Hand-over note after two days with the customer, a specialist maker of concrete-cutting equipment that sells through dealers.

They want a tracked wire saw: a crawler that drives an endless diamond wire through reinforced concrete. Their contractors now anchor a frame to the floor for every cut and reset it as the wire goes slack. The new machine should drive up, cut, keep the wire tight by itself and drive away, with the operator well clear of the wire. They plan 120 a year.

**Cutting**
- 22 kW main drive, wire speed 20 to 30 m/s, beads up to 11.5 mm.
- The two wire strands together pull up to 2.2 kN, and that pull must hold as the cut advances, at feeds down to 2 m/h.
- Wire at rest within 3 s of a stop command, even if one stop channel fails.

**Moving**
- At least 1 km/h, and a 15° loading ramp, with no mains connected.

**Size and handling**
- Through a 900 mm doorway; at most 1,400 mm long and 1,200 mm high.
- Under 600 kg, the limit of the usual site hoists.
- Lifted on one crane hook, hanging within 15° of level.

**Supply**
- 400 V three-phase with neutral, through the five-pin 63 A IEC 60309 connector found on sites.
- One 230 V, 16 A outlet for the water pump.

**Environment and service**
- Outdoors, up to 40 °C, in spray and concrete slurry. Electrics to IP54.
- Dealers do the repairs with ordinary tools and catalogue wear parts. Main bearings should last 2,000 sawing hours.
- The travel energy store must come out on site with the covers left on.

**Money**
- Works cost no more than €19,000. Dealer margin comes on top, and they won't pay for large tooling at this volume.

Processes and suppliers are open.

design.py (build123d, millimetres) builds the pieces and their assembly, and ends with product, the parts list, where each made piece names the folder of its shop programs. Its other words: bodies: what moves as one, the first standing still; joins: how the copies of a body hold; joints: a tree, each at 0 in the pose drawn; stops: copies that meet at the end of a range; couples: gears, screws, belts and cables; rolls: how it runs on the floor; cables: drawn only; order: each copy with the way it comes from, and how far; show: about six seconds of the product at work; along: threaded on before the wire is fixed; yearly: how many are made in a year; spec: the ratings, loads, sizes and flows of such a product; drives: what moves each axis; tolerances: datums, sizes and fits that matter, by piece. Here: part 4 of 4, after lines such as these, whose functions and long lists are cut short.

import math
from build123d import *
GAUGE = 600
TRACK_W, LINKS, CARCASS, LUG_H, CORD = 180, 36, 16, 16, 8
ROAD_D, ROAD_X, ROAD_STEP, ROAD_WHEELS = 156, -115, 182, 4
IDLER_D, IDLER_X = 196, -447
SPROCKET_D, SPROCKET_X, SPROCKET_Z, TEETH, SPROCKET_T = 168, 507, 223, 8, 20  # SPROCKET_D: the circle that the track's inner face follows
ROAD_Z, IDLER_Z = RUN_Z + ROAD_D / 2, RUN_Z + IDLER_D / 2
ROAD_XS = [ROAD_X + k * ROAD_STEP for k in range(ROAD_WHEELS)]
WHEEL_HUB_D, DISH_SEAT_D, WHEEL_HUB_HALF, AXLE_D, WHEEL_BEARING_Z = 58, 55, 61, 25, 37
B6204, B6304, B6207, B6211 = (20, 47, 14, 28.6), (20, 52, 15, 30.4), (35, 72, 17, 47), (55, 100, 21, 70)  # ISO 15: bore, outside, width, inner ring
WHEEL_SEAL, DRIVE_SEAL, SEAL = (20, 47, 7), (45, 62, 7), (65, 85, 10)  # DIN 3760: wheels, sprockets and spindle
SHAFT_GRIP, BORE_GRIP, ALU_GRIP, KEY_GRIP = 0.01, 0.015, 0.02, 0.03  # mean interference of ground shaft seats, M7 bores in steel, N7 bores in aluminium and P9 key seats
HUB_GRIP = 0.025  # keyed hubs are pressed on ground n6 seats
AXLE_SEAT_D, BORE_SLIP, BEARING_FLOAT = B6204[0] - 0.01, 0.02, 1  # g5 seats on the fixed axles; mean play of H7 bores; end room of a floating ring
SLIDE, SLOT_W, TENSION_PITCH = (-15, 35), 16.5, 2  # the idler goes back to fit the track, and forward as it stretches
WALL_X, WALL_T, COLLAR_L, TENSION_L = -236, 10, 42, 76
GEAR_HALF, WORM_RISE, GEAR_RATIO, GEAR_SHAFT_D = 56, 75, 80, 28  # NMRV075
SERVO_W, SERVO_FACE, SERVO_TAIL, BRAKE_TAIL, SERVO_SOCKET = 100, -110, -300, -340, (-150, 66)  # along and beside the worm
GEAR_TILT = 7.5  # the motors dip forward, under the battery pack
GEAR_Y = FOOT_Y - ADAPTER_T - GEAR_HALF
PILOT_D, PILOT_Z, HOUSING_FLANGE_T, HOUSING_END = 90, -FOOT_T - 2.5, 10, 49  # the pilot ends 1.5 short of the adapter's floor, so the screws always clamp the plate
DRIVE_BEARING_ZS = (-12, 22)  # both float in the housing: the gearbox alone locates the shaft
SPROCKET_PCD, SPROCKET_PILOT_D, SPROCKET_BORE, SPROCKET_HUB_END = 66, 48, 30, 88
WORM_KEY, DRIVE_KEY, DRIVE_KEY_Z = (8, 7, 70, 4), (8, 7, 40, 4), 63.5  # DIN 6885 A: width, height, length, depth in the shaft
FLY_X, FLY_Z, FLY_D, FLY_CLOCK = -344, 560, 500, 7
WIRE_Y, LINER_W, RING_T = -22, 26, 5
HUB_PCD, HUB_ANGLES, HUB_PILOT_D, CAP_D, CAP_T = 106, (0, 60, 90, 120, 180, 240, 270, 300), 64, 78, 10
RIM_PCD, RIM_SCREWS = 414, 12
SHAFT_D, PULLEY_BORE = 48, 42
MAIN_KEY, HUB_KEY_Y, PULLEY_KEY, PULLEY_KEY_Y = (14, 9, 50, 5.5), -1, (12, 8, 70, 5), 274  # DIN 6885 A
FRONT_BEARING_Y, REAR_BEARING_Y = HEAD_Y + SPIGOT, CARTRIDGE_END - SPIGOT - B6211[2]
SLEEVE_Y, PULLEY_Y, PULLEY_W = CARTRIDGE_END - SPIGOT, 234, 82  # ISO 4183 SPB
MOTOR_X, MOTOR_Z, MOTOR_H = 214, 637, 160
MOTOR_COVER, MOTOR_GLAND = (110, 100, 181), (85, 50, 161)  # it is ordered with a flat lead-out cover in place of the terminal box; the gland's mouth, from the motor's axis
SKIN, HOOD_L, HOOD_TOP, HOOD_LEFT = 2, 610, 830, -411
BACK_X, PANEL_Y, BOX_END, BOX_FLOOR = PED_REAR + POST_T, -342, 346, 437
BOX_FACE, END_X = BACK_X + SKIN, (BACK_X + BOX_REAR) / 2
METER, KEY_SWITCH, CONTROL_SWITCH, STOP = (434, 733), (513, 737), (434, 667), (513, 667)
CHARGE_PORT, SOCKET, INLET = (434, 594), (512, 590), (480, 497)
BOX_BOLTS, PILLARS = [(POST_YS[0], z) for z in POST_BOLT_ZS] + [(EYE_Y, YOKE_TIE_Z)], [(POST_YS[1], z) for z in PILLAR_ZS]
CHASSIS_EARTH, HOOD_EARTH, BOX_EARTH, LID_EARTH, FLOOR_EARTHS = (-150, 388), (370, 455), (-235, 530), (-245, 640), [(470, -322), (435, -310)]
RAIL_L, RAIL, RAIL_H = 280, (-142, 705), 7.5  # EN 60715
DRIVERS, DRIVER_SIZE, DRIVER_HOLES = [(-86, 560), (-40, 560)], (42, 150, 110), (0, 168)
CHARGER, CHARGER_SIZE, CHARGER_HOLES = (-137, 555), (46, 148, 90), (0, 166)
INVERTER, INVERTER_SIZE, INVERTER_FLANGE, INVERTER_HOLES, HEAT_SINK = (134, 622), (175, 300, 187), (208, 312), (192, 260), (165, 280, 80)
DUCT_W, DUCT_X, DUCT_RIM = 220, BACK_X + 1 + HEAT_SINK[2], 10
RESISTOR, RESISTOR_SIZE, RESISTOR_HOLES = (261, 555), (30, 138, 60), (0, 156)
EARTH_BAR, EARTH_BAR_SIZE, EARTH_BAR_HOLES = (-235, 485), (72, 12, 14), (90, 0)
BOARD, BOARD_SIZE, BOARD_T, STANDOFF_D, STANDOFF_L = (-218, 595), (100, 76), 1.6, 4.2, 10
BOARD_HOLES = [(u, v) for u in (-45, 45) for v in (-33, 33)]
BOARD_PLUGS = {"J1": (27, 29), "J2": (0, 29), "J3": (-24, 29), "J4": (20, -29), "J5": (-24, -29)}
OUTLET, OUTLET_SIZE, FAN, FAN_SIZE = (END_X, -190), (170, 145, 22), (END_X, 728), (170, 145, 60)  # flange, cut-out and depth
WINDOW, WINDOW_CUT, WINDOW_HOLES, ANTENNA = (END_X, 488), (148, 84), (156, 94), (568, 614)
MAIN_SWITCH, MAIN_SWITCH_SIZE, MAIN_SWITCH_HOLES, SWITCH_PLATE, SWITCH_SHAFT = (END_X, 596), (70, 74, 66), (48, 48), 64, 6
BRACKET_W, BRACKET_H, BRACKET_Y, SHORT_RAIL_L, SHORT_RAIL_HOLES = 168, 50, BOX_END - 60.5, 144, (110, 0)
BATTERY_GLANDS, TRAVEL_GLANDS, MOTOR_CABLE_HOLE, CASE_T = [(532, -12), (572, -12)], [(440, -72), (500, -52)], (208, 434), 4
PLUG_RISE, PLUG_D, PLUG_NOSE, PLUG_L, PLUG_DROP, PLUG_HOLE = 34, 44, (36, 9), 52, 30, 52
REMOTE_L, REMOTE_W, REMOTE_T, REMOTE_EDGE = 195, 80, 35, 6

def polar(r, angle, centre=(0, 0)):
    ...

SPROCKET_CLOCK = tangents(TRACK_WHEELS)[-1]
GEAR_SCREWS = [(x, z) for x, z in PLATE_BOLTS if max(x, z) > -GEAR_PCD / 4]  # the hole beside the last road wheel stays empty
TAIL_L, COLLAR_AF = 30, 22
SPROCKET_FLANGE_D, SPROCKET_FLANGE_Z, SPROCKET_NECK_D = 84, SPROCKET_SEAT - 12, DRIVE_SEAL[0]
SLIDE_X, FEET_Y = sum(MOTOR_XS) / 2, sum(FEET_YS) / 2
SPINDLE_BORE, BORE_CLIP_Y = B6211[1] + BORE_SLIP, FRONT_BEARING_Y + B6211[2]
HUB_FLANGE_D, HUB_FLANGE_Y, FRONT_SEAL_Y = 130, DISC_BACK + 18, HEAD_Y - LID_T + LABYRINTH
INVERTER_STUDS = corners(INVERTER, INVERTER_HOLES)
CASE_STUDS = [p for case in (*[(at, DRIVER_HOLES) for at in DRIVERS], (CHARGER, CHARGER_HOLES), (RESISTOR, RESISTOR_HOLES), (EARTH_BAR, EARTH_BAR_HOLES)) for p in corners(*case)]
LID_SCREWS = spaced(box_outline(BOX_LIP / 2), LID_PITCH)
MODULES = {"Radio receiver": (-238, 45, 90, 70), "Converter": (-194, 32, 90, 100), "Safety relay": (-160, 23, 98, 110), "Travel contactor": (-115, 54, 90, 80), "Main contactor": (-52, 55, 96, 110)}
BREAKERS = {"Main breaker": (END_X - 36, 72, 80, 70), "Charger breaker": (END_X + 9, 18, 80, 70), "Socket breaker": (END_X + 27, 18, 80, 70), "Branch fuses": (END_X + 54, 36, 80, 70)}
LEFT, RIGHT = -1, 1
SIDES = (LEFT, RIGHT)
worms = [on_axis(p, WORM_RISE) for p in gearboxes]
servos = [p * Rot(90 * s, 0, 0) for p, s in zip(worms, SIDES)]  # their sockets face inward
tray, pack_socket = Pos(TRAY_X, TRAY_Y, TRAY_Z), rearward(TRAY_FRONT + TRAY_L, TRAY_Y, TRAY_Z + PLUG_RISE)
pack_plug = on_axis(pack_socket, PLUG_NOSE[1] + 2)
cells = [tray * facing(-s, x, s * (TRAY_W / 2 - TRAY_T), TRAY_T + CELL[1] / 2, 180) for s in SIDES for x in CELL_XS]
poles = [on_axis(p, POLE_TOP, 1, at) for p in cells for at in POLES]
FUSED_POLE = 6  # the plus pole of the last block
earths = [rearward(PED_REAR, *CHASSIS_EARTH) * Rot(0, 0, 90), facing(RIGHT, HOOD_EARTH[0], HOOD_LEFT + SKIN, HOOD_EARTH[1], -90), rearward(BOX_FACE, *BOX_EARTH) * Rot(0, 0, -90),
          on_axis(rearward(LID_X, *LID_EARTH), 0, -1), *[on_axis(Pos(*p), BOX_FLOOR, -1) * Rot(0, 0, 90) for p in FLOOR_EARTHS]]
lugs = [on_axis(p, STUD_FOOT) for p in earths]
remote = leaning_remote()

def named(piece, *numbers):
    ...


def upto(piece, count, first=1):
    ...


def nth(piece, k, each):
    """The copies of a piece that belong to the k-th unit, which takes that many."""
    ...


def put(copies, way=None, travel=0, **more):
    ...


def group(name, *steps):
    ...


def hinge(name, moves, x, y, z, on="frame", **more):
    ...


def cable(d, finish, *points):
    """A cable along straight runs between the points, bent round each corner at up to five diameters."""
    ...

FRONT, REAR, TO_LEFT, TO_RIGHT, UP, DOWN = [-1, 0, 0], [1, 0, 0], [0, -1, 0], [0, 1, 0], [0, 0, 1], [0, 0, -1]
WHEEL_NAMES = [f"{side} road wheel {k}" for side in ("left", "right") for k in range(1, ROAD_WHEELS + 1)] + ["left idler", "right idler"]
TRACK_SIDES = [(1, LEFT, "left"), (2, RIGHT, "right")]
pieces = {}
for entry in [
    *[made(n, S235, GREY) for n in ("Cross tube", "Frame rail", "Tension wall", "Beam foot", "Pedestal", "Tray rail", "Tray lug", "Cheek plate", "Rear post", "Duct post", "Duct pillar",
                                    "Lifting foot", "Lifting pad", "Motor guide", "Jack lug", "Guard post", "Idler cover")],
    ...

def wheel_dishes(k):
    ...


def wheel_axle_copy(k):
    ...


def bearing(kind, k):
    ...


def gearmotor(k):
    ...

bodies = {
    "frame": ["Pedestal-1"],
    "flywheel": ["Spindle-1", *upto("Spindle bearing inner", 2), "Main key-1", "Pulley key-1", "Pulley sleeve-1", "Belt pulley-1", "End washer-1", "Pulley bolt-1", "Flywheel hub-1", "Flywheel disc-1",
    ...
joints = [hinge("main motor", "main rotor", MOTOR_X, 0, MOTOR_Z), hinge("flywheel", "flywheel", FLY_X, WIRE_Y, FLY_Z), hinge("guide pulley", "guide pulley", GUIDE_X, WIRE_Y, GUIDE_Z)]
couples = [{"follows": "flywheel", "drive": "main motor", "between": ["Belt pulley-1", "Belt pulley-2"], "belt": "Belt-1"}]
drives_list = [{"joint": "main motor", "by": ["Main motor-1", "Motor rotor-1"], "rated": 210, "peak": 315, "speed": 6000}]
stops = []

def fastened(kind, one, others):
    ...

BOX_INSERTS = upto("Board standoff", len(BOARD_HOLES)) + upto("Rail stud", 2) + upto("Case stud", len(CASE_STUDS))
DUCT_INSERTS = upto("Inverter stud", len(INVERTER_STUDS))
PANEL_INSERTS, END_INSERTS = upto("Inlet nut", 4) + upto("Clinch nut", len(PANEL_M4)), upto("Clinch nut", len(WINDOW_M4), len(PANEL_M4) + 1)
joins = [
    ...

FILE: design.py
    *fastened("weld", "Head plate-1", ["Frame rail-1", "Pedestal-1", "Guard lip-2"]), *fastened("weld", "Guard strip-1", upto("Guard lip", 2)),
    *fastened("weld", "Cheek plate-1", ["Cross tube-1", "Pedestal-1", "Belt guard back-1", *upto("Guard post", 3)]),
    *[[stud, base, "weld"] for stud, base in zip(upto("Earth stud", len(earths)), ("Pedestal-1", "Hood left side-1", "Control box-1", "Box lid-1", "Box floor-1", "Box floor-1"))],
    *fastened("weld", "Hood top-1", ["Hood left side-1", "Hood right side-1"]), ["Belt guard top-1", "Belt guard side-1", "weld"],
    *fastened("weld", "Control box-1", ["Box floor-1", "Air duct-1", "Control panel-1", "End wall-1"]), *fastened("weld", "Box floor-1", ["Air duct-1", "Control panel-1", "End wall-1"]),
    *fastened("weld", "Box frame-1", ["Control box-1", "Box floor-1", "Control panel-1", "End wall-1"]), *fastened("weld", "End wall-1", upto("Hood post", 2)),
    ["Inlet plate-1", "Control panel-1", "weld"], ["Breaker bracket-1", "End wall-1", "weld"],
    *fastened("press", "Control panel-1", PANEL_INSERTS), *fastened("press", "End wall-1", END_INSERTS), *fastened("press", "Box frame-1", upto("Lid nut", len(LID_SCREWS))),
    *fastened("press", "Control box-1", BOX_INSERTS), *fastened("press", "Air duct-1", DUCT_INSERTS), *fastened("press", "Breaker bracket-1", upto("Bracket nut", 2)), ["Roof strip-1", "Control box-1", "glue"],
    *fastened("snap", "DIN rail-1", [f"{name}-1" for name in MODULES]), *fastened("snap", "Breaker rail-1", [f"{name}-1" for name in BREAKERS]),
    ["Filter fan-1", "End wall-1", "snap"], ["Outlet filter-1", "Box floor-1", "snap"], ["Lid gasket-1", "Box frame-1", "glue"],
    ["Rating plate-1", "Guard strip-1", "glue"], *fastened("glue", "Tray lid-1", upto("Battery pad", 4)), *fastened("glue", "Battery tray-1", upto("Battery pad", 2, 5) + upto("Battery spacer", 2)),
    *fastened("press", "Spindle-1", [*upto("Spindle bearing inner", 2), "Main key-1", "Pulley key-1", "Flywheel hub-1", "Belt pulley-1"]), *fastened("press", "Motor rotor-1", ["Pulley key-2", "Belt pulley-2"]),
    ["Shaft seal-1", "Spindle flange-1", "press"], ["Shaft seal-2", "Spindle cover-1", "press"], ["Spindle circlip-1", "Spindle housing-1", "snap"],
    ["Liner-1", "Flywheel disc-1", "press"], ["Guide tyre-1", "Guide hub-1", "press"], *fastened("press", "Guide hub-1", upto("Guide bearing outer", 2)),
    ["Circlip-1", "Guide axle-1", "snap"],
    *fastened("rests", "Remote case-1", ["Hood top-1", "Lifting eye-1"]),
]
wheel_steps = []
for k, name in enumerate(WHEEL_NAMES, 1):
    joins += [*fastened("weld", f"Wheel hub-{k}", wheel_dishes(k)), *fastened("press", f"Wheel hub-{k}", nth("Wheel bearing outer", k, 2) + nth("Wheel seal", k, 2)),
              *fastened("snap", wheel_axle_copy(k), nth("Wheel circlip", k, 2))]
    wheel_steps.append(group(name, put(f"Wheel hub-{k}"), put(wheel_dishes(k)[0], TO_LEFT, 55), put(wheel_dishes(k)[1], TO_RIGHT, 55), put(wheel_axle_copy(k), TO_LEFT, 140),
                             *[put(copy, way, 40) for n, way in ((2 * k - 1, TO_LEFT), (2 * k, TO_RIGHT)) for copy in (bearing("Wheel", n), f"Wheel circlip-{n}", f"Wheel seal-{n}")]))

WORM_WAY = [polar(1, GEAR_TILT)[0], 0, polar(1, GEAR_TILT)[1]]
beam_steps, drive_steps, track_steps = [], [], []
for k, s, side in TRACK_SIDES:
    y, idler, out, inward = s * GAUGE / 2, 2 * ROAD_WHEELS + k, [0, s, 0], [0, -s, 0]
    wheels = range((k - 1) * ROAD_WHEELS + 1, k * ROAD_WHEELS + 1)
    bodies[f"{side} sprocket"] = [f"Sprocket-{k}", f"Sprocket hub-{k}", f"Sprocket shaft-{k}", f"Worm wheel-{k}", *nth("Shaft end washer", k, 2), *nth("Shaft end bolt", k, 2), *nth("Sprocket screw", k, 6),
                                  f"Worm key-{k}", f"Drive key-{k}", *nth("Sprocket bearing inner", k, 2)]
    bodies[f"{side} travel rotor"] = [f"Travel rotor-{k}", f"Worm-{k}"]
    bodies[f"{side} fork"] = [f"Idler fork-{k}", f"Fork crosshead-{k}", f"Idler axle-{k}", *nth("Wheel circlip", idler, 2), *nth("Axle shim", idler, 2), *nth("Fork screw", k, 2), *nth("Wheel bearing inner", idler, 2)]
    bodies[f"{side} tension screw"], bodies[f"{side} lock nut"] = [f"Tension screw-{k}"], [f"Tension lock nut-{k}"]
    joints += [hinge(f"{side} sprocket", f"{side} sprocket", SPROCKET_X, y, SPROCKET_Z),
               hinge(f"{side} travel rotor", f"{side} travel rotor", *worms[k - 1].position, axis=WORM_WAY),
               hinge(f"{side} tensioner", f"{side} tension screw", WALL_X, y, IDLER_Z, axis=REAR, range=[-360 * mm / TENSION_PITCH for mm in SLIDE[::-1]],
                     after={f"{side} lock nut": 180}, holds_by=[f"Tension lock nut-{k}", f"Tension wall-{k}"]),
               hinge(f"{side} lock nut", f"{side} lock nut", WALL_X + WALL_T, y, IDLER_Z, f"{side} tension screw", type="screw", axis=REAR, pitch=1.75, range=[0, round(360 * (TAIL_L - WALL_T) / 1.75)],
                     comes_out=True),
               {"name": f"{side} idler slide", "type": "slide", "on": "frame", "moves": f"{side} fork", "at": [IDLER_X, y, IDLER_Z], "axis": REAR, "range": list(SLIDE)},
               hinge(f"{side} idler", f"{side} idler", IDLER_X, y, IDLER_Z, f"{side} fork"),
               *[hinge(WHEEL_NAMES[w - 1], WHEEL_NAMES[w - 1], x, y, ROAD_Z) for w, x in zip(wheels, ROAD_XS)]]
    couples += [{"follows": f"{side} travel rotor", "drive": f"{side} sprocket", "ratio": GEAR_RATIO, "between": [f"Worm-{k}", f"Worm wheel-{k}"], "unit": True},
                {"follows": f"{side} idler slide", "drive": f"{side} tensioner", "ratio": -TENSION_PITCH / 360, "between": [f"Fork crosshead-{k}", f"Tension screw-{k}"]},
                *[{"follows": WHEEL_NAMES[w - 1], "drive": f"{side} sprocket", "between": [wheel_dishes(w)[0], f"Sprocket-{k}"], "belt": f"Track-{k}"} for w in (*wheels, idler)]]
    stops += [{"joint": f"{side} idler slide", "at": end, "between": [f"Fork screw-{2 * k}", f"Track beam-{k}"]} for end in SLIDE]
    stops.append({"joint": f"{side} lock nut", "at": 0, "between": [f"Tension lock nut-{k}", f"Tension wall-{k}"]})
    # Rated at sawing creep, where the worm passes on only 0.28 of the motor's 6.4 N m x 80; wire pull and rolling ask 120 N m; the driver limits the peak
    drives_list.append({"joint": f"{side} sprocket", "by": [f"Travel motor-{k}", f"Travel rotor-{k}"], "rated": 140, "peak": 250, "speed": 225, "brake": True})
    joins += [*fastened("weld", f"Track beam-{k}", [f"Tension wall-{k}", *nth("Beam foot", k, 2), f"Drive plate-{k}", *nth("Weld nut", k, 2), *nth("Idler brace", k, 2)]),
              *fastened("weld", f"Tension wall-{k}", nth("Idler brace", k, 2)), [f"Fork crosshead-{k}", f"Idler fork-{k}", "weld"],
              *[[tube, foot, "weld"] for tube, foot in zip(upto("Cross tube", 3), [*nth("Beam foot", k, 2), f"Drive plate-{k}"])],
              *fastened("press", f"Sprocket shaft-{k}", [*nth("Sprocket bearing inner", k, 2), f"Worm key-{k}", f"Drive key-{k}", f"Sprocket hub-{k}"]), [f"Sprocket seal-{k}", f"Sprocket housing-{k}", "press"]]
    beam_steps += [group(f"{side} beam", put(f"Track beam-{k}"), put(nth("Weld nut", k, 2), DOWN, 100), put(f"Tension wall-{k}", DOWN, 140),
                         *[put(brace, FRONT, 260) for brace in nth("Idler brace", k, 2)],
                         put([*nth("Beam foot", k, 2), f"Drive plate-{k}"], inward, 30)), put(f"@{side} beam", out, 60)]
    drive_steps += [
        group(f"{side} fork", put(f"Idler fork-{k}"), put(f"Fork crosshead-{k}", REAR, 20), put(f"Tension screw-{k}", REAR, 50)), put(f"@{side} fork", FRONT, 280), put(f"Tension lock nut-{k}", REAR, 30),
        put(f"@{side} idler", FRONT, 160), put(nth("Axle shim", idler, 2), FRONT, 60), put(f"Fork screw-{2 * k - 1}", TO_LEFT, 40), put(f"Fork screw-{2 * k}", TO_RIGHT, 40),
        group(f"{side} gearmotor", put(gearmotor(k)), put(f"Gearbox adapter-{k}", out, 20)), put(f"@{side} gearmotor", WORM_WAY, 420),
        group(f"{side} sprocket shaft", put(f"Sprocket shaft-{k}"), put(bearing("Sprocket", 2 * k - 1), inward, 140), put(bearing("Sprocket", 2 * k), out, 80),
              put([f"Worm key-{k}", f"Drive key-{k}"], [math.cos(math.radians(SPROCKET_CLOCK)), 0, math.sin(math.radians(SPROCKET_CLOCK))], 10), put(f"Sprocket housing-{k}", out, 110),
              put(f"Sprocket seal-{k}", out, 60)),
        put(f"@{side} sprocket shaft", out, 280), put(nth("Gearbox screw", k, len(GEAR_SCREWS)), out, 60), put(f"Shaft end washer-{2 * k}", inward, 20), put(f"Shaft end bolt-{2 * k}", inward, 40),
        put(f"Sprocket hub-{k}", out, 110), put(f"Sprocket-{k}", path=[[0, s * 26, 0], [220, 0, 0]]), put(nth("Sprocket screw", k, 6), out, 40),
        put(f"Shaft end washer-{2 * k - 1}", out, 20), put(f"Shaft end bolt-{2 * k - 1}", out, 40),
        put([f"@{WHEEL_NAMES[w - 1]}" for w in wheels], DOWN, 160), put(nth("Axle shim", k, 2 * ROAD_WHEELS), DOWN, 60),
        put([f"Axle bolt-{2 * w - 1}" for w in wheels], TO_LEFT, 40), put([f"Axle bolt-{2 * w}" for w in wheels], TO_RIGHT, 40)]
    track_steps += [
        put(f"Track-{k}", in_place="wound"),  # the endless track is levered on from the side with the idler drawn back
        put(nth("Cover spacer", k, 2), out, 20), put(f"Idler cover-{k}", out, 20), put(nth("Cover bolt", k, 2), out, 30)]

POLE_CAPS = [*upto("Pole cap", FUSED_POLE), "Battery fuse-1", f"Pole cap-{FUSED_POLE + 1}"]
KEY_WAY_IN = [polar(1, FLY_CLOCK)[0], 0, polar(1, FLY_CLOCK)[1]]
order = [
    put(upto("Cross tube", 3)), put("Frame rail-1", UP, 50), *beam_steps,
    group("pedestal", put("Pedestal-1"), put(upto("Tray rail", 4), TO_LEFT, 400), put(["Jack lug-1", *upto("Motor guide", 4), *upto("Lifting pad", 2)], UP, 30),
          put(["Rear post-1", "Duct post-1", "Tray lug-1"], REAR, 30), put(["Earth stud-1", *upto("Duct pillar", 2)], REAR, 10)),
    put("@pedestal", UP, 60), group("head", put("Head plate-1"), put("Guard lip-2", TO_LEFT, 30), put("Guard strip-1", TO_LEFT, 30), put("Guard lip-1", TO_LEFT, 30)), put("@head", UP, 60),
    put("Cheek plate-1", UP, 260), put(upto("Guard post", 3), TO_RIGHT, 30), put("Belt guard back-1", TO_RIGHT, 150),
    *wheel_steps, *drive_steps,
    group("spindle housing", put("Spindle housing-1"), put("Spindle circlip-1", TO_LEFT, 40)),
    group("spindle", put("Spindle-1"), put(bearing("Spindle", 1), TO_LEFT, 100), put("Main key-1", KEY_WAY_IN, 12), put("@spindle housing", TO_RIGHT, 300), put(bearing("Spindle", 2), TO_RIGHT, 160),
          group("spindle flange", put("Spindle flange-1"), put("Shaft seal-1", TO_LEFT, 20)), put("@spindle flange", TO_LEFT, 80), put(upto("Cartridge screw", 6), TO_LEFT, 40),
          group("spindle cover", put("Spindle cover-1"), put("Shaft seal-2", TO_RIGHT, 20)), put("@spindle cover", TO_RIGHT, 140), put(upto("Seal cover screw", 6), TO_RIGHT, 40)),
    put("@spindle", TO_LEFT, 320), put(upto("Flange screw", 6), TO_LEFT, 40),
    put("Spindle support-1", TO_RIGHT, 150), put(upto("Support washer", 6), TO_RIGHT, 20), put(upto("Support bolt", 6), TO_RIGHT, 30),
    put(["Main motor-1", "Motor rotor-1"], UP, 400), put(upto("Nut bar", 2), TO_LEFT, 420), put(upto("Motor washer", 4), path=[[0, 0, 20]]),
    *[put(nth("Motor bolt", k, 2), path=[[0, 0, 46], [s * 45, 0, 0], [0, 0, 300]]) for k, s in enumerate(SIDES, 1)],
    group("jack", put("Jack screw-1"), put("Jack nut-1", REAR, 70)), put("@jack", FRONT, 70),
    group("yoke", put("Lifting beam-1"), put(upto("Lifting leg", 2), DOWN, 20), put(upto("Lifting foot", 2), DOWN, 20)),
    put("@yoke", path=[[0, 0, 30], [MOTOR_X - SLIDE_X, 0, 0], [0, 0, 330]]), put(upto("Yoke washer", 4), UP, 20), put(upto("Yoke bolt", 4), UP, 40),
    put(upto("Pulley sleeve", 2), TO_RIGHT, 140), put("Pulley key-1", KEY_WAY_IN, 12), put("Pulley key-2", REAR, 12),
    put(upto("Belt pulley", 2), TO_RIGHT, 100), put(upto("End washer", 2), TO_RIGHT, 20), put(upto("Pulley bolt", 2), TO_RIGHT, 40),
    put("Belt-1", in_place="wound"),  # the endless belt is laid on with the motor slid forward
    put("Flywheel hub-1", TO_LEFT, 80),
    group("flywheel", put("Flywheel disc-1"), put("Liner-1", TO_LEFT, 40), put("Rim ring-1", TO_LEFT, 20), put("Rim ring-2", TO_RIGHT, 20), put(upto("Rim screw", RIM_SCREWS), TO_LEFT, 60),
          put(upto("Rim nut", RIM_SCREWS), TO_RIGHT, 25)),
    put("Guide arm-1", TO_LEFT, 30), put(upto("Arm washer", 2), TO_RIGHT, 10), put(upto("Arm bolt", 2), TO_RIGHT, 30),
    put("@flywheel", TO_LEFT, 120), put(upto("Hub screw", len(HUB_ANGLES)), TO_LEFT, 45), put("Hub cap-1", TO_LEFT, 20), put("Cap screw-1", TO_LEFT, 45),
    group("guide pulley", put("Guide hub-1"), put(bearing("Guide", 2), TO_LEFT, 50), put(bearing("Guide", 1), TO_LEFT, 40), put("Guide axle-1", TO_RIGHT, 50), put("Circlip-1", TO_LEFT, 15),
          put("Guide tyre-1", TO_LEFT, 50), put("Guide cover-1", TO_LEFT, 20), put(upto("Guide screw", 4), TO_LEFT, 25)),
    put("@guide pulley", TO_LEFT, 60), put("Guide nut-1", TO_RIGHT, 30),
    *track_steps,
    group("control panel", put("Control panel-1"), put(PANEL_INSERTS, TO_RIGHT, 15), put("Inlet plate-1", TO_LEFT, 10)),
    group("breaker bracket", put("Breaker bracket-1"), put(upto("Bracket nut", 2), TO_LEFT, 10)),
    group("end wall", put("End wall-1"), put(END_INSERTS, TO_LEFT, 15), put("@breaker bracket", TO_LEFT, 15), put(upto("Hood post", 2), TO_RIGHT, 10)),
    group("air duct", put("Air duct-1"), put(DUCT_INSERTS, FRONT, 20)),
    group("box frame", put("Box frame-1"), put(upto("Lid nut", len(LID_SCREWS)), FRONT, 10)),
    group("control box", put("Control box-1"), put(BOX_INSERTS, FRONT, 20), put("@air duct", REAR, 200), put("Box floor-1", DOWN, 50), put("Earth stud-3", REAR, 10), put(named("Earth stud", 5, 6), DOWN, 10),
          put("@control panel", TO_LEFT, 30), put("@end wall", TO_RIGHT, 70), put("@box frame", REAR, 20),
          put(upto("Cable gland", 2) + upto("Large gland", 2), DOWN, 20), put(upto("Gland nut", 2) + upto("Large gland nut", 2), path=[[0, 0, 40], [190, 0, 0]]),
          put("Large gland-3", FRONT, 100), put("Large gland nut-3", path=[[20, 0, 0], [0, 0, 30], [100, 0, 0]]),
          *[step for piece in ("Earth terminal", "Earth nut") for step in (put(f"{piece}-3", REAR, 200), put(named(piece, 5, 6), DOWN, 20))],
          put(["Battery meter-1", "Key switch-1", "Stop button-1", "Charge port-1", "Pump socket-1"], TO_LEFT, 50), put(upto("Panel nut", 4), TO_RIGHT, 45),
          put(["Control switch-1", "Switch knob-1"], TO_LEFT, 75), put(upto("Panel screw", 8), TO_LEFT, 20),
          put(["Power inlet-1", *upto("Inlet pin", 5)], TO_LEFT, 45), put(upto("Inlet screw", 4), TO_LEFT, 20),
          put(["Breaker rail-1", "Antenna-1", "Filter fan-1"], TO_RIGHT, 70), put("Panel nut-5", TO_LEFT, 30), put(upto("Rail screw", 2), TO_RIGHT, 80),
          put("Main switch-1", path=[[0, -32, 0], [30, 0, 0], [0, -15, 0], [120, 0, 0]]), put("Padlock handle-1", TO_RIGHT, 20), put(upto("Switch screw", 4), TO_RIGHT, 20)),
    put("Earth terminal-1", REAR, 250), put("Earth nut-1", REAR, 250), put("@control box", REAR, 100), put(upto("Box screw", len(BOX_BOLTS + PILLARS)), REAR, 200),
    *[put(f"{name}-1", TO_RIGHT, 70) for name in BREAKERS], put("Breaker window-1", TO_RIGHT, 30), put(upto("Window screw", 4), TO_RIGHT, 20),
    put("DIN rail-1", REAR, 200), put(upto("Rail nut", 2), REAR, 200), *[put(f"{name}-1", REAR, 200) for name in MODULES],
    put(["Braking resistor-1", *upto("Travel driver", 2), "Control board-1", "Inverter-1", "Charger-1", "Earth bar-1"], REAR, 200),
    put([*upto("Case nut", len(CASE_STUDS)), *upto("Board screw", len(BOARD_HOLES)), *upto("Stud nut", len(INVERTER_STUDS))], REAR, 200),
    group("lid", put("Box lid-1"), put("Earth stud-4", FRONT, 10), put("Earth terminal-4", FRONT, 20), put("Earth nut-4", FRONT, 20)),
    put("Lid gasket-1", REAR, 15), put(upto("Lid stop", len(LID_SCREWS)), REAR, 15), put("@lid", REAR, 35), put(upto("Lid screw", len(LID_SCREWS)), REAR, 20), put("Roof strip-1", UP, 15),
    group("belt guard", put("Belt guard top-1"), put("Belt guard side-1", TO_RIGHT, 150)), put("@belt guard", TO_RIGHT, 320), put(upto("Guard screw", 3), TO_RIGHT, 25),
    group("hood", put("Hood top-1"), put("Hood left side-1", TO_LEFT, 80), put("Earth stud-2", TO_RIGHT, 10), put("Hood right side-1", TO_RIGHT, 30)), put("@hood", UP, 440),
    put(upto("Hood screw", 2), FRONT, 20), put(upto("Hood screw", 2, 3), TO_RIGHT, 20), *[put(f"{piece}-2", path=[[0, 20, 0], [0, 0, -50], [0, -60, 0]]) for piece in ("Earth terminal", "Earth nut")],
    # The battery pack and the outlet filter go in, and come out, with every cover on
    group("battery tray", put("Battery tray-1"), put(upto("Tray post", 2), UP, 90), put("Tray handle-1", TO_LEFT, 10)),
    group("tray lid", put("Tray lid-1"), put(upto("Battery pad", 4), DOWN, 25)),
    *[group(f"block {k + 1}", put(f"Battery-{k + 1}"), put(POLE_CAPS[2 * k:2 * k + 2], way, 10)) for k, way in enumerate((TO_RIGHT, TO_RIGHT, TO_LEFT, TO_LEFT))],
    group("battery pack", put("@battery tray"), put("Battery socket-1", REAR, 30), put("Socket nut-1", FRONT, 30), put(upto("Battery pad", 2, 5) + upto("Battery spacer", 2), UP, 90),
          *[put(f"@block {k + 1}", UP, 90) for k in range(len(cells))], put("@tray lid", UP, 30), put(upto("Tray screw", 2), UP, 20)),
    put("@battery pack", TO_LEFT, 620), put("Pack screw-1", TO_LEFT, 20), put("Battery plug-1", REAR, 40), put("Outlet filter-1", path=[[0, 0, -30], [15, 0, 0], [0, 0, -35], [200, 0, 0]]),
    put("Rating plate-1", UP, 120), put("Lifting eye-1", UP, 50), put(["Remote case-1", "Remote face-1", "Remote display-1", *upto("Remote toggle", 6), *upto("Remote knob", 2), "Remote stop button-1"], UP, 60),
]


def terminal(module, end, shift=0):
    """A clamp on the top (1) or bottom (-1) shoulder of a module on the box's back."""
    y, _, _, depth = MODULES[module]
    return BOX_FACE + RAIL_H + depth - 20, y + shift, RAIL[1] + end * 32


def breaker_lead(name, end, shift, z):
    """A clamp in the top (1) or bottom (-1) of a breaker, and the place at that height where its lead turns."""
    x, _, height, _ = BREAKERS[name]
    return (x + shift, BREAKER_Y, WINDOW[1] + end * height / 2), (x + shift, BREAKER_Y, z)


def switch_lead(end, x):
    """The clamps in the rear (1) or front (-1) of the main switch, and the place at that x where their lead turns."""
    return turned_out((MAIN_SWITCH[0] + end * MAIN_SWITCH_SIZE[0] / 2, BREAKER_Y, MAIN_SWITCH[1]), x)


def turned_out(at, x):
    """A clamp that faces the rear, and the place at that x where its lead turns."""
    return at, (x, *at[1:])


def turned_in(at, x):
    return turned_out(at, x)[::-1]


def jumper(d, finish, a, b, x):
    """A lead between two clamps that face the rear, looped out to that x."""
    return cable(d, finish, *turned_out(a, x), *turned_in(b, x))


def lane(x, z, y0, y1):
    """A straight run across the machine."""
    return (x, y0, z), (x, y1, z)


def riser(x, y, z0, z1):
    return (x, y, z0), (x, y, z1)


def point(place, *at):
    return tuple((place * Pos(*at)).position)


def on_panel(control, depth, dx=0, dz=0):
    return control[0] + dx, PANEL_Y + depth, control[1] + dz


def panel_lead(d, finish, a, y, x, b):
    """A lead from the back of a panel fitting, out to that y, over to that x, and forward into b."""
    return cable(d, finish, a, (a[0], y, a[2]), (x, y, b[2]), *turned_in(b, x))


def plug(ref):
    u, v = BOARD_PLUGS[ref]
    return BACK_X + STANDOFF_L + BOARD_T, BOARD[0] + u, BOARD[1] + v - 2


def on_case(at, size, dy, dz=0):
    return BOX_FACE + size[2], at[0] + dy, at[1] + dz


def on_driver(k, dy, dz):
    return on_case(DRIVERS[k], DRIVER_SIZE, dy, dz)


def on_charger(dy, dz):
    return on_case(CHARGER, CHARGER_SIZE, dy, dz)


def earth_way(k):
    return on_case(EARTH_BAR, EARTH_BAR_SIZE, (k - 3.5) * 11)


def into_inverter(x, z, y0, y1):
    """A run under the inverter, and up into its terminals."""
    return *lane(x, z, y0, y1), (x, y1, INVERTER[1] - INVERTER_SIZE[1] / 2)


def pole_lead(k, way):
    """Where a lead leaves the k-th pole's cap, to the rear (1) or front (-1), and a place further along it."""
    return [point(poles[k], -way * run, 0, 3.5) for run in (11, 35)]


def battery_lead(finish, k, dip, *rest):
    """From the pack's plug in a loop, which leaves slack to draw the plug, and up through the k-th gland."""
    x, y, z = point(pack_plug, 0, -PLUG_DROP, PLUG_L - 11 - 14 * k)
    return cable(11, finish, *riser(x, y, z, dip), *riser(*BATTERY_GLANDS[k], dip, rest[0]), *rest[1:])


def travel_cable(k, *via):
    """From the k-th driver down through its gland to its motor's socket."""
    x, z = SERVO_SOCKET
    return cable(20, MOTOR_LEAD, (*TRAVEL_GLANDS[k], DRIVERS[k][1] - DRIVER_SIZE[1] / 2), *via, point(servos[k], x, 0, z))


def barrel(k, beyond=0):
    """The mouth of the k-th earth terminal, or a point so far out along its lead."""
    return point(lugs[k - 1], 0, 20 + beyond, 3.2)


BREAKER_Y, SHEATH_END = BRACKET_Y + RAIL_H + 25, (DUCT_X + 12, *MOTOR_CABLE_HOLE)
MOTOR_MOUTH = (MOTOR_X + MOTOR_GLAND[0], MOTOR_GLAND[1], MOTOR_Z + MOTOR_GLAND[2])

POWER, MOTOR_LEAD, PLUS, SIGNAL, STOP_LINE, EARTH = "black rubber", "#e07818 rubber", "red plastic", "grey plastic", "#e07818 plastic", "#9ab820 plastic"
lanyard_eye, LANYARD_Z = (remote * Pos(8, -REMOTE_EDGE, 6)).position, HOOD_TOP + 3.2

# Rails
#   400 V 3~ with neutral, 61 A at most: inlet - 63 A 4-pole main switch - 4-pole C63 breaker - 65 A main contactor - inverter (45 A), loose cores of 16 mm2, which bear 70 A
#   inverter - main motor: 4 x 10 mm2, screened, with the thermistor pair, 22 across; its sheath ends inside the gland; inverter - braking resistor: 2.5 mm2
#   230 V, 16 A: one phase and the neutral from the main breaker - residual-current breaker - pump socket, 2.5 mm2
#   230 V, 1.5 A: another phase and the neutral from the main breaker - residual-current breaker - charger, 2.5 mm2
#   48 V, 125 A: four batteries in series - fuse on the plus pole - the pack's socket and plug, which isolate it - 150 A travel contactor - two 50 A servo drivers, 25 mm2;
#     each motor takes 40 A at full wire pull, 48 A rated and 85 A at peak, by 10 mm2 in a hybrid cable 20 across
#   48 V, 10 A: the travel contactor's live side - branch fuse - charger and charge port, 2.5 mm2
#   24 V, 5 A: 5 A branch fuse - key switch - converter - safety relay with both coils and both brakes (2.5 A), filter fan (0.9 A), control board and receiver (0.2 A)
#   earth: inlet - earth bar - box, lid, socket, charger and inverter, each by a lead of its own; motor from the inverter; chassis and hood from studs under the box
# Stop circuit, in two channels and without the control board
#   each channel of the safety relay runs through the stop button and through one of the receiver's stop relays, which open on the remote's stop button or a lost link
#   at once: the travel contactor drops, both drivers' torque goes off and both brakes close; the inverter ramps the flywheel's 4 kJ into the resistor within 1 s
#   after 2 s: the inverter's torque goes off and the main contactor drops. The receiver's start relay resets it, through both contactors' mirror contacts
#   the panel's control switch lies in the main contactor's coil circuit, and turns the saw's power on and off
# Inputs and outputs
#   travel motors with their encoders and brakes: own driver, one hybrid cable each; drivers: speed, torque limit (the wire's pull) and feedback by RS-485 on board J5
#   inverter: run and speed from J4, motor current back to J4; receiver: 24 V and RS-485 on J3; state of the safety relay: J2; 24 V and battery voltage: J1
# A run of loose cores, or a lead with its return, is drawn as one cable
cables = [
    # Mains
    cable(12, POWER, on_panel(INLET, 33), on_panel(INLET, 49), *lane(551, 465, -219, 6), *lane(578, 410, 92, 238), (571, 238, MAIN_SWITCH[1]), *switch_lead(1, 577)[::-1]),
    cable(12, POWER, *switch_lead(-1, 408), breaker_lead("Main breaker", 1, -28, 0)[0]),
    cable(12, POWER, *breaker_lead("Main breaker", -1, 5, 409), *lane(495, 410, 266, 27), (544, 37, RAIL[1] + 32), *turned_in(terminal("Main contactor", 1), 567)),
    cable(12, POWER, *turned_out(terminal("Main contactor", -1), 552), (532, 33, 580), *into_inverter(532, 434, 33, 112)),
    cable(12, POWER, *turned_out(SHEATH_END, 545), (545, MOTOR_CABLE_HOLE[0], INVERTER[1] - INVERTER_SIZE[1] / 2)),
    cable(22, MOTOR_LEAD, *turned_out(SHEATH_END, 452), *riser(368, *MOTOR_CABLE_HOLE, MOTOR_MOUTH[2]), *turned_in(MOTOR_MOUTH, 368)),
    cable(6, POWER, *turned_out(on_case(RESISTOR, RESISTOR_SIZE, 0, -50), 560), *into_inverter(560, 448, RESISTOR[0], 185)),
    cable(6, POWER, *breaker_lead("Main breaker", -1, 18, 426), *breaker_lead("Socket breaker", -1, -5, 426)[::-1]),
    cable(6, POWER, *breaker_lead("Main breaker", -1, 27, 436), *breaker_lead("Charger breaker", -1, 2, 436)[::-1]),
    cable(7, POWER, *breaker_lead("Socket breaker", 1, 4, 551), (528, 261, 554), *lane(557, 810, 252, -256), (589, -270, SOCKET[1]), on_panel(SOCKET, 79), on_panel(SOCKET, 30)),
    cable(7, POWER, *breaker_lead("Charger breaker", 1, 1, 551), (512, 236, 551), *lane(586, 795, 236, -127), *turned_in(on_charger(10, 55), 586)),
    # Earth
    cable(7, EARTH, on_panel(INLET, 33, -14, -17), (INLET[0] - 14, earth_way(1)[1], EARTH_BAR[1]), earth_way(1)),
    cable(6, EARTH, *turned_out(earth_way(6), 460), (460, -185, BOX_EARTH[1]), barrel(3, 30), barrel(3)),
    cable(5, EARTH, *turned_out(earth_way(3), 595), barrel(4, 40), barrel(4)),
    cable(4, EARTH, *turned_out(earth_way(2), 452), (500, -240, 530), on_panel(SOCKET, 60, -12, -10), on_panel(SOCKET, 30, -12, -10)),
    jumper(4, EARTH, earth_way(4), on_charger(-12, -62), 525),
    cable(7, EARTH, *turned_out(earth_way(5), 519), *lane(519, 466, -170, 0), *into_inverter(515, 444, 60, 140)),
    cable(5, EARTH, barrel(5), barrel(5, 55), barrel(2, 35), barrel(2)),
    cable(6, EARTH, barrel(6), barrel(6, 22), barrel(1, 85), barrel(1)),
    # Batteries and travel drives; the link between the two rows is a flat braid
    *[cable(d, PLUS, *pole_lead(a, 1), *pole_lead(b, way)[::-1]) for d, a, b, way in ((11, 1, 2, -1), (3, 0, 5, 1), (11, 4, 7, -1))],
    *[cable(11, finish, *pole_lead(k, 1), point(pack_socket, 12.5 * s, 0, -60), point(pack_socket, 8 * s, 0, -25)) for finish, k, s in ((POWER, 3, LEFT), (PLUS, FUSED_POLE, RIGHT))],
    battery_lead(PLUS, 0, 311, 560, (540, -100, 615), *turned_in(terminal("Travel contactor", -1, 15), 540)),
    battery_lead(POWER, 1, 298, 505, on_driver(1, 12, -55)),
    jumper(7, POWER, on_driver(1, 5, -35), on_driver(0, -10, -35), 544),
    jumper(11, PLUS, terminal("Travel contactor", 1, 15), on_driver(0, 10, 0), 565),
    jumper(7, PLUS, on_driver(0, -10, -18), on_driver(1, 5, -18), 544),
    travel_cable(0, (*TRAVEL_GLANDS[0], 290)),
    travel_cable(1, *lane(TRAVEL_GLANDS[1][0], 276, TRAVEL_GLANDS[1][1], GEAR_Y - SERVO_SOCKET[1])),
    # 48 V branches and 24 V
    cable(6, PLUS, *turned_out(terminal("Travel contactor", -1, -15), 562), *lane(562, 784, -130, 266), (556, 266, 550), *breaker_lead("Branch fuses", 1, 0, 550)[::-1]),
    cable(5, PLUS, *breaker_lead("Branch fuses", -1, -8, 410), *lane(545, 408, 240, 90), *lane(541, 464, 0, -149), *turned_in(on_charger(-12, -15), 536)),
    panel_lead(5, PLUS, on_panel(CHARGE_PORT, 40), -253, 538, on_charger(-12, 22)),
    cable(4, PLUS, *breaker_lead("Branch fuses", -1, 8, 430), *lane(588, 447, 250, -282), (588, -282, KEY_SWITCH[1] + 5), on_panel(KEY_SWITCH, 52, dz=5), on_panel(KEY_SWITCH, 40, dz=5)),
    panel_lead(4, PLUS, on_panel(KEY_SWITCH, 40, dz=-5), -272, 550, terminal("Converter", 1, 8)),
    panel_lead(4, SIGNAL, on_panel(METER, 40), -264, 535, terminal("Converter", 1, -8)),
    jumper(4, POWER, terminal("Converter", -1.2, 10), on_driver(0, -10, -50), 552),
    jumper(4, SIGNAL, terminal("Converter", -1.2, -2), plug("J1"), 524),
    jumper(4, SIGNAL, terminal("Converter", -0.9, 0), terminal("Safety relay", -0.9, -6), 534),
    cable(4, SIGNAL, *turned_out(terminal("Converter", 1.2, 2), 515), *lane(505, 796, -192, BOX_END - FAN_SIZE[2])),
    # Stop circuit
    panel_lead(5, STOP_LINE, on_panel(STOP, 40), -274, 572, terminal("Safety relay", -1.15, -6)),
    jumper(5, STOP_LINE, terminal("Radio receiver", 1.4, 8), terminal("Safety relay", 0.9, -6), 572),
    jumper(4, STOP_LINE, terminal("Safety relay", 1.15, 5), terminal("Travel contactor", 1, -15), 532),
    panel_lead(4, STOP_LINE, on_panel(CONTROL_SWITCH, 45, dz=-8), -280, 574, terminal("Safety relay", 1.4, 5)),
    cable(4, STOP_LINE, on_panel(CONTROL_SWITCH, 45, dz=8), on_panel(CONTROL_SWITCH, 62, dz=8), *lane(530, 775, -280, -70), *turned_in(terminal("Main contactor", 1.35, -18), 530)),
    jumper(4, STOP_LINE, terminal("Safety relay", -1.15, 5), on_driver(0, -15, 59), 538),
    cable(5, STOP_LINE, *turned_out(terminal("Safety relay", -0.9, 5), 578), (578, 36, 676), *into_inverter(575, 452, 36, 75)),
    jumper(4, SIGNAL, terminal("Safety relay", -1.4, -4), plug("J2"), 540),
    # Signals
    jumper(4, SIGNAL, plug("J3"), terminal("Radio receiver", -1), 486),
    jumper(4, SIGNAL, plug("J5"), on_driver(0, -10, 25), 560),
    jumper(5, SIGNAL, on_driver(0, 10, 62), on_driver(1, 0, 62), 538),
    cable(5, SIGNAL, *turned_out(plug("J4"), 582), (582, 26, 564), *into_inverter(560, 452, 26, 90)),
    cable(3, POWER, *turned_out(terminal("Radio receiver", 1.25, -12), 490), (490, -250, 804), *lane(574, 804, -200, 278), (574, 278, ANTENNA[1]), *lane(*ANTENNA, BOX_END - 30, BOX_END - 12)),
    # The remote's lanyard, and the loop at its end
    cable(6, "black fabric", tuple(lanyard_eye), (lanyard_eye.X + 14, lanyard_eye.Y - 16, LANYARD_Z), (360, -192, LANYARD_Z), (415, -188, LANYARD_Z)),
    cable(3, "black fabric", *[(x, y, LANYARD_Z) for x, y in ((415, -189.5), (453, -198), (451, -173), (415, -186.5))]),
]


def seats(d, band, *zs):
    return [{"at": [0, 0, z], "d": d, "size": band} for z in zs]


WHEEL_SEATS, DRIVE_SEATS = [end * (WHEEL_BEARING_Z + B6204[2] / 2) for end in (-1, 1)], [z + B6207[2] / 2 for z in DRIVE_BEARING_ZS]
SPINDLE_SEATS = [y + B6211[2] / 2 for y in (FRONT_BEARING_Y, REAR_BEARING_Y)]
tolerances = {piece: {"features": features} for piece, features in {
    "Spindle": seats(SHAFT_D + HUB_GRIP, "js6", HUB_KEY_Y) + seats(PULLEY_BORE + HUB_GRIP, "js6", PULLEY_KEY_Y) + seats(B6211[0] + SHAFT_GRIP, "js5", *SPINDLE_SEATS),
    "Flywheel hub": seats(SHAFT_D, "H6", HUB_KEY_Y) + seats(SEAL[0], "h8", FRONT_SEAL_Y + SEAL[2] / 2), "Pulley sleeve": seats(SEAL[0], "h8", (PULLEY_Y - SLEEVE_Y) / 2),
    "Sprocket hub": seats(SPROCKET_BORE, "H6", DRIVE_KEY_Z) + seats(SPROCKET_NECK_D, "h8", HOUSING_END - DRIVE_SEAL[2] / 2),
    "Spindle housing": seats(SPINDLE_BORE, "JS7", *SPINDLE_SEATS), "Wheel hub": seats(B6204[1] - BORE_GRIP, "JS7", *WHEEL_SEATS),
    "Road axle": seats(AXLE_SEAT_D, "js5", *WHEEL_SEATS), "Idler axle": seats(AXLE_SEAT_D, "js5", *WHEEL_SEATS),
    "Sprocket shaft": seats(B6207[0] + SHAFT_GRIP, "js5", *DRIVE_SEATS) + seats(SPROCKET_BORE + HUB_GRIP, "js6", DRIVE_KEY_Z), "Sprocket housing": seats(B6207[1] + BORE_SLIP, "JS7", DRIVE_SEATS[0]),
    "Guide axle": seats(AXLE_SEAT_D, "js5", WIRE_Y), "Guide hub": seats(B6304[1] - ALU_GRIP, "JS7", WIRE_Y)}.items()}

ROLL = 400
TURN = math.degrees(ROLL / (SPROCKET_D / 2 + CORD))
product = {
    "name": "Tracked wire saw cutting machine", "yearly": 120, "pieces": pieces, "bodies": bodies, "joins": joins, "joints": joints, "stops": stops, "couples": couples, "drives": drives_list,
    "tolerances": tolerances, "cables": cables, "order": order,
    "rolls": {"along": [1, 0, 0], "wheels": []},  # it runs on its two tracks
    "show": [{"move": {"roll": -ROLL, "left sprocket": -TURN, "right sprocket": -TURN}, "seconds": 2},
             {"move": {"main motor": 360, "guide pulley": -1000}, "seconds": 1},
             {"move": {"main motor": 3600, "guide pulley": -10000, "roll": 0, "left sprocket": 0, "right sprocket": 0}, "seconds": 3.5, "steady": True}],
    "spec": {"grams": 450000, "volts": 400, "watts": 22000, "use": "outdoor",
             "loads": [{"on": "Flywheel disc-1", "newtons": 2200, "way": FRONT, "at": [FLY_X, WIRE_Y, FLY_Z]}]},
}
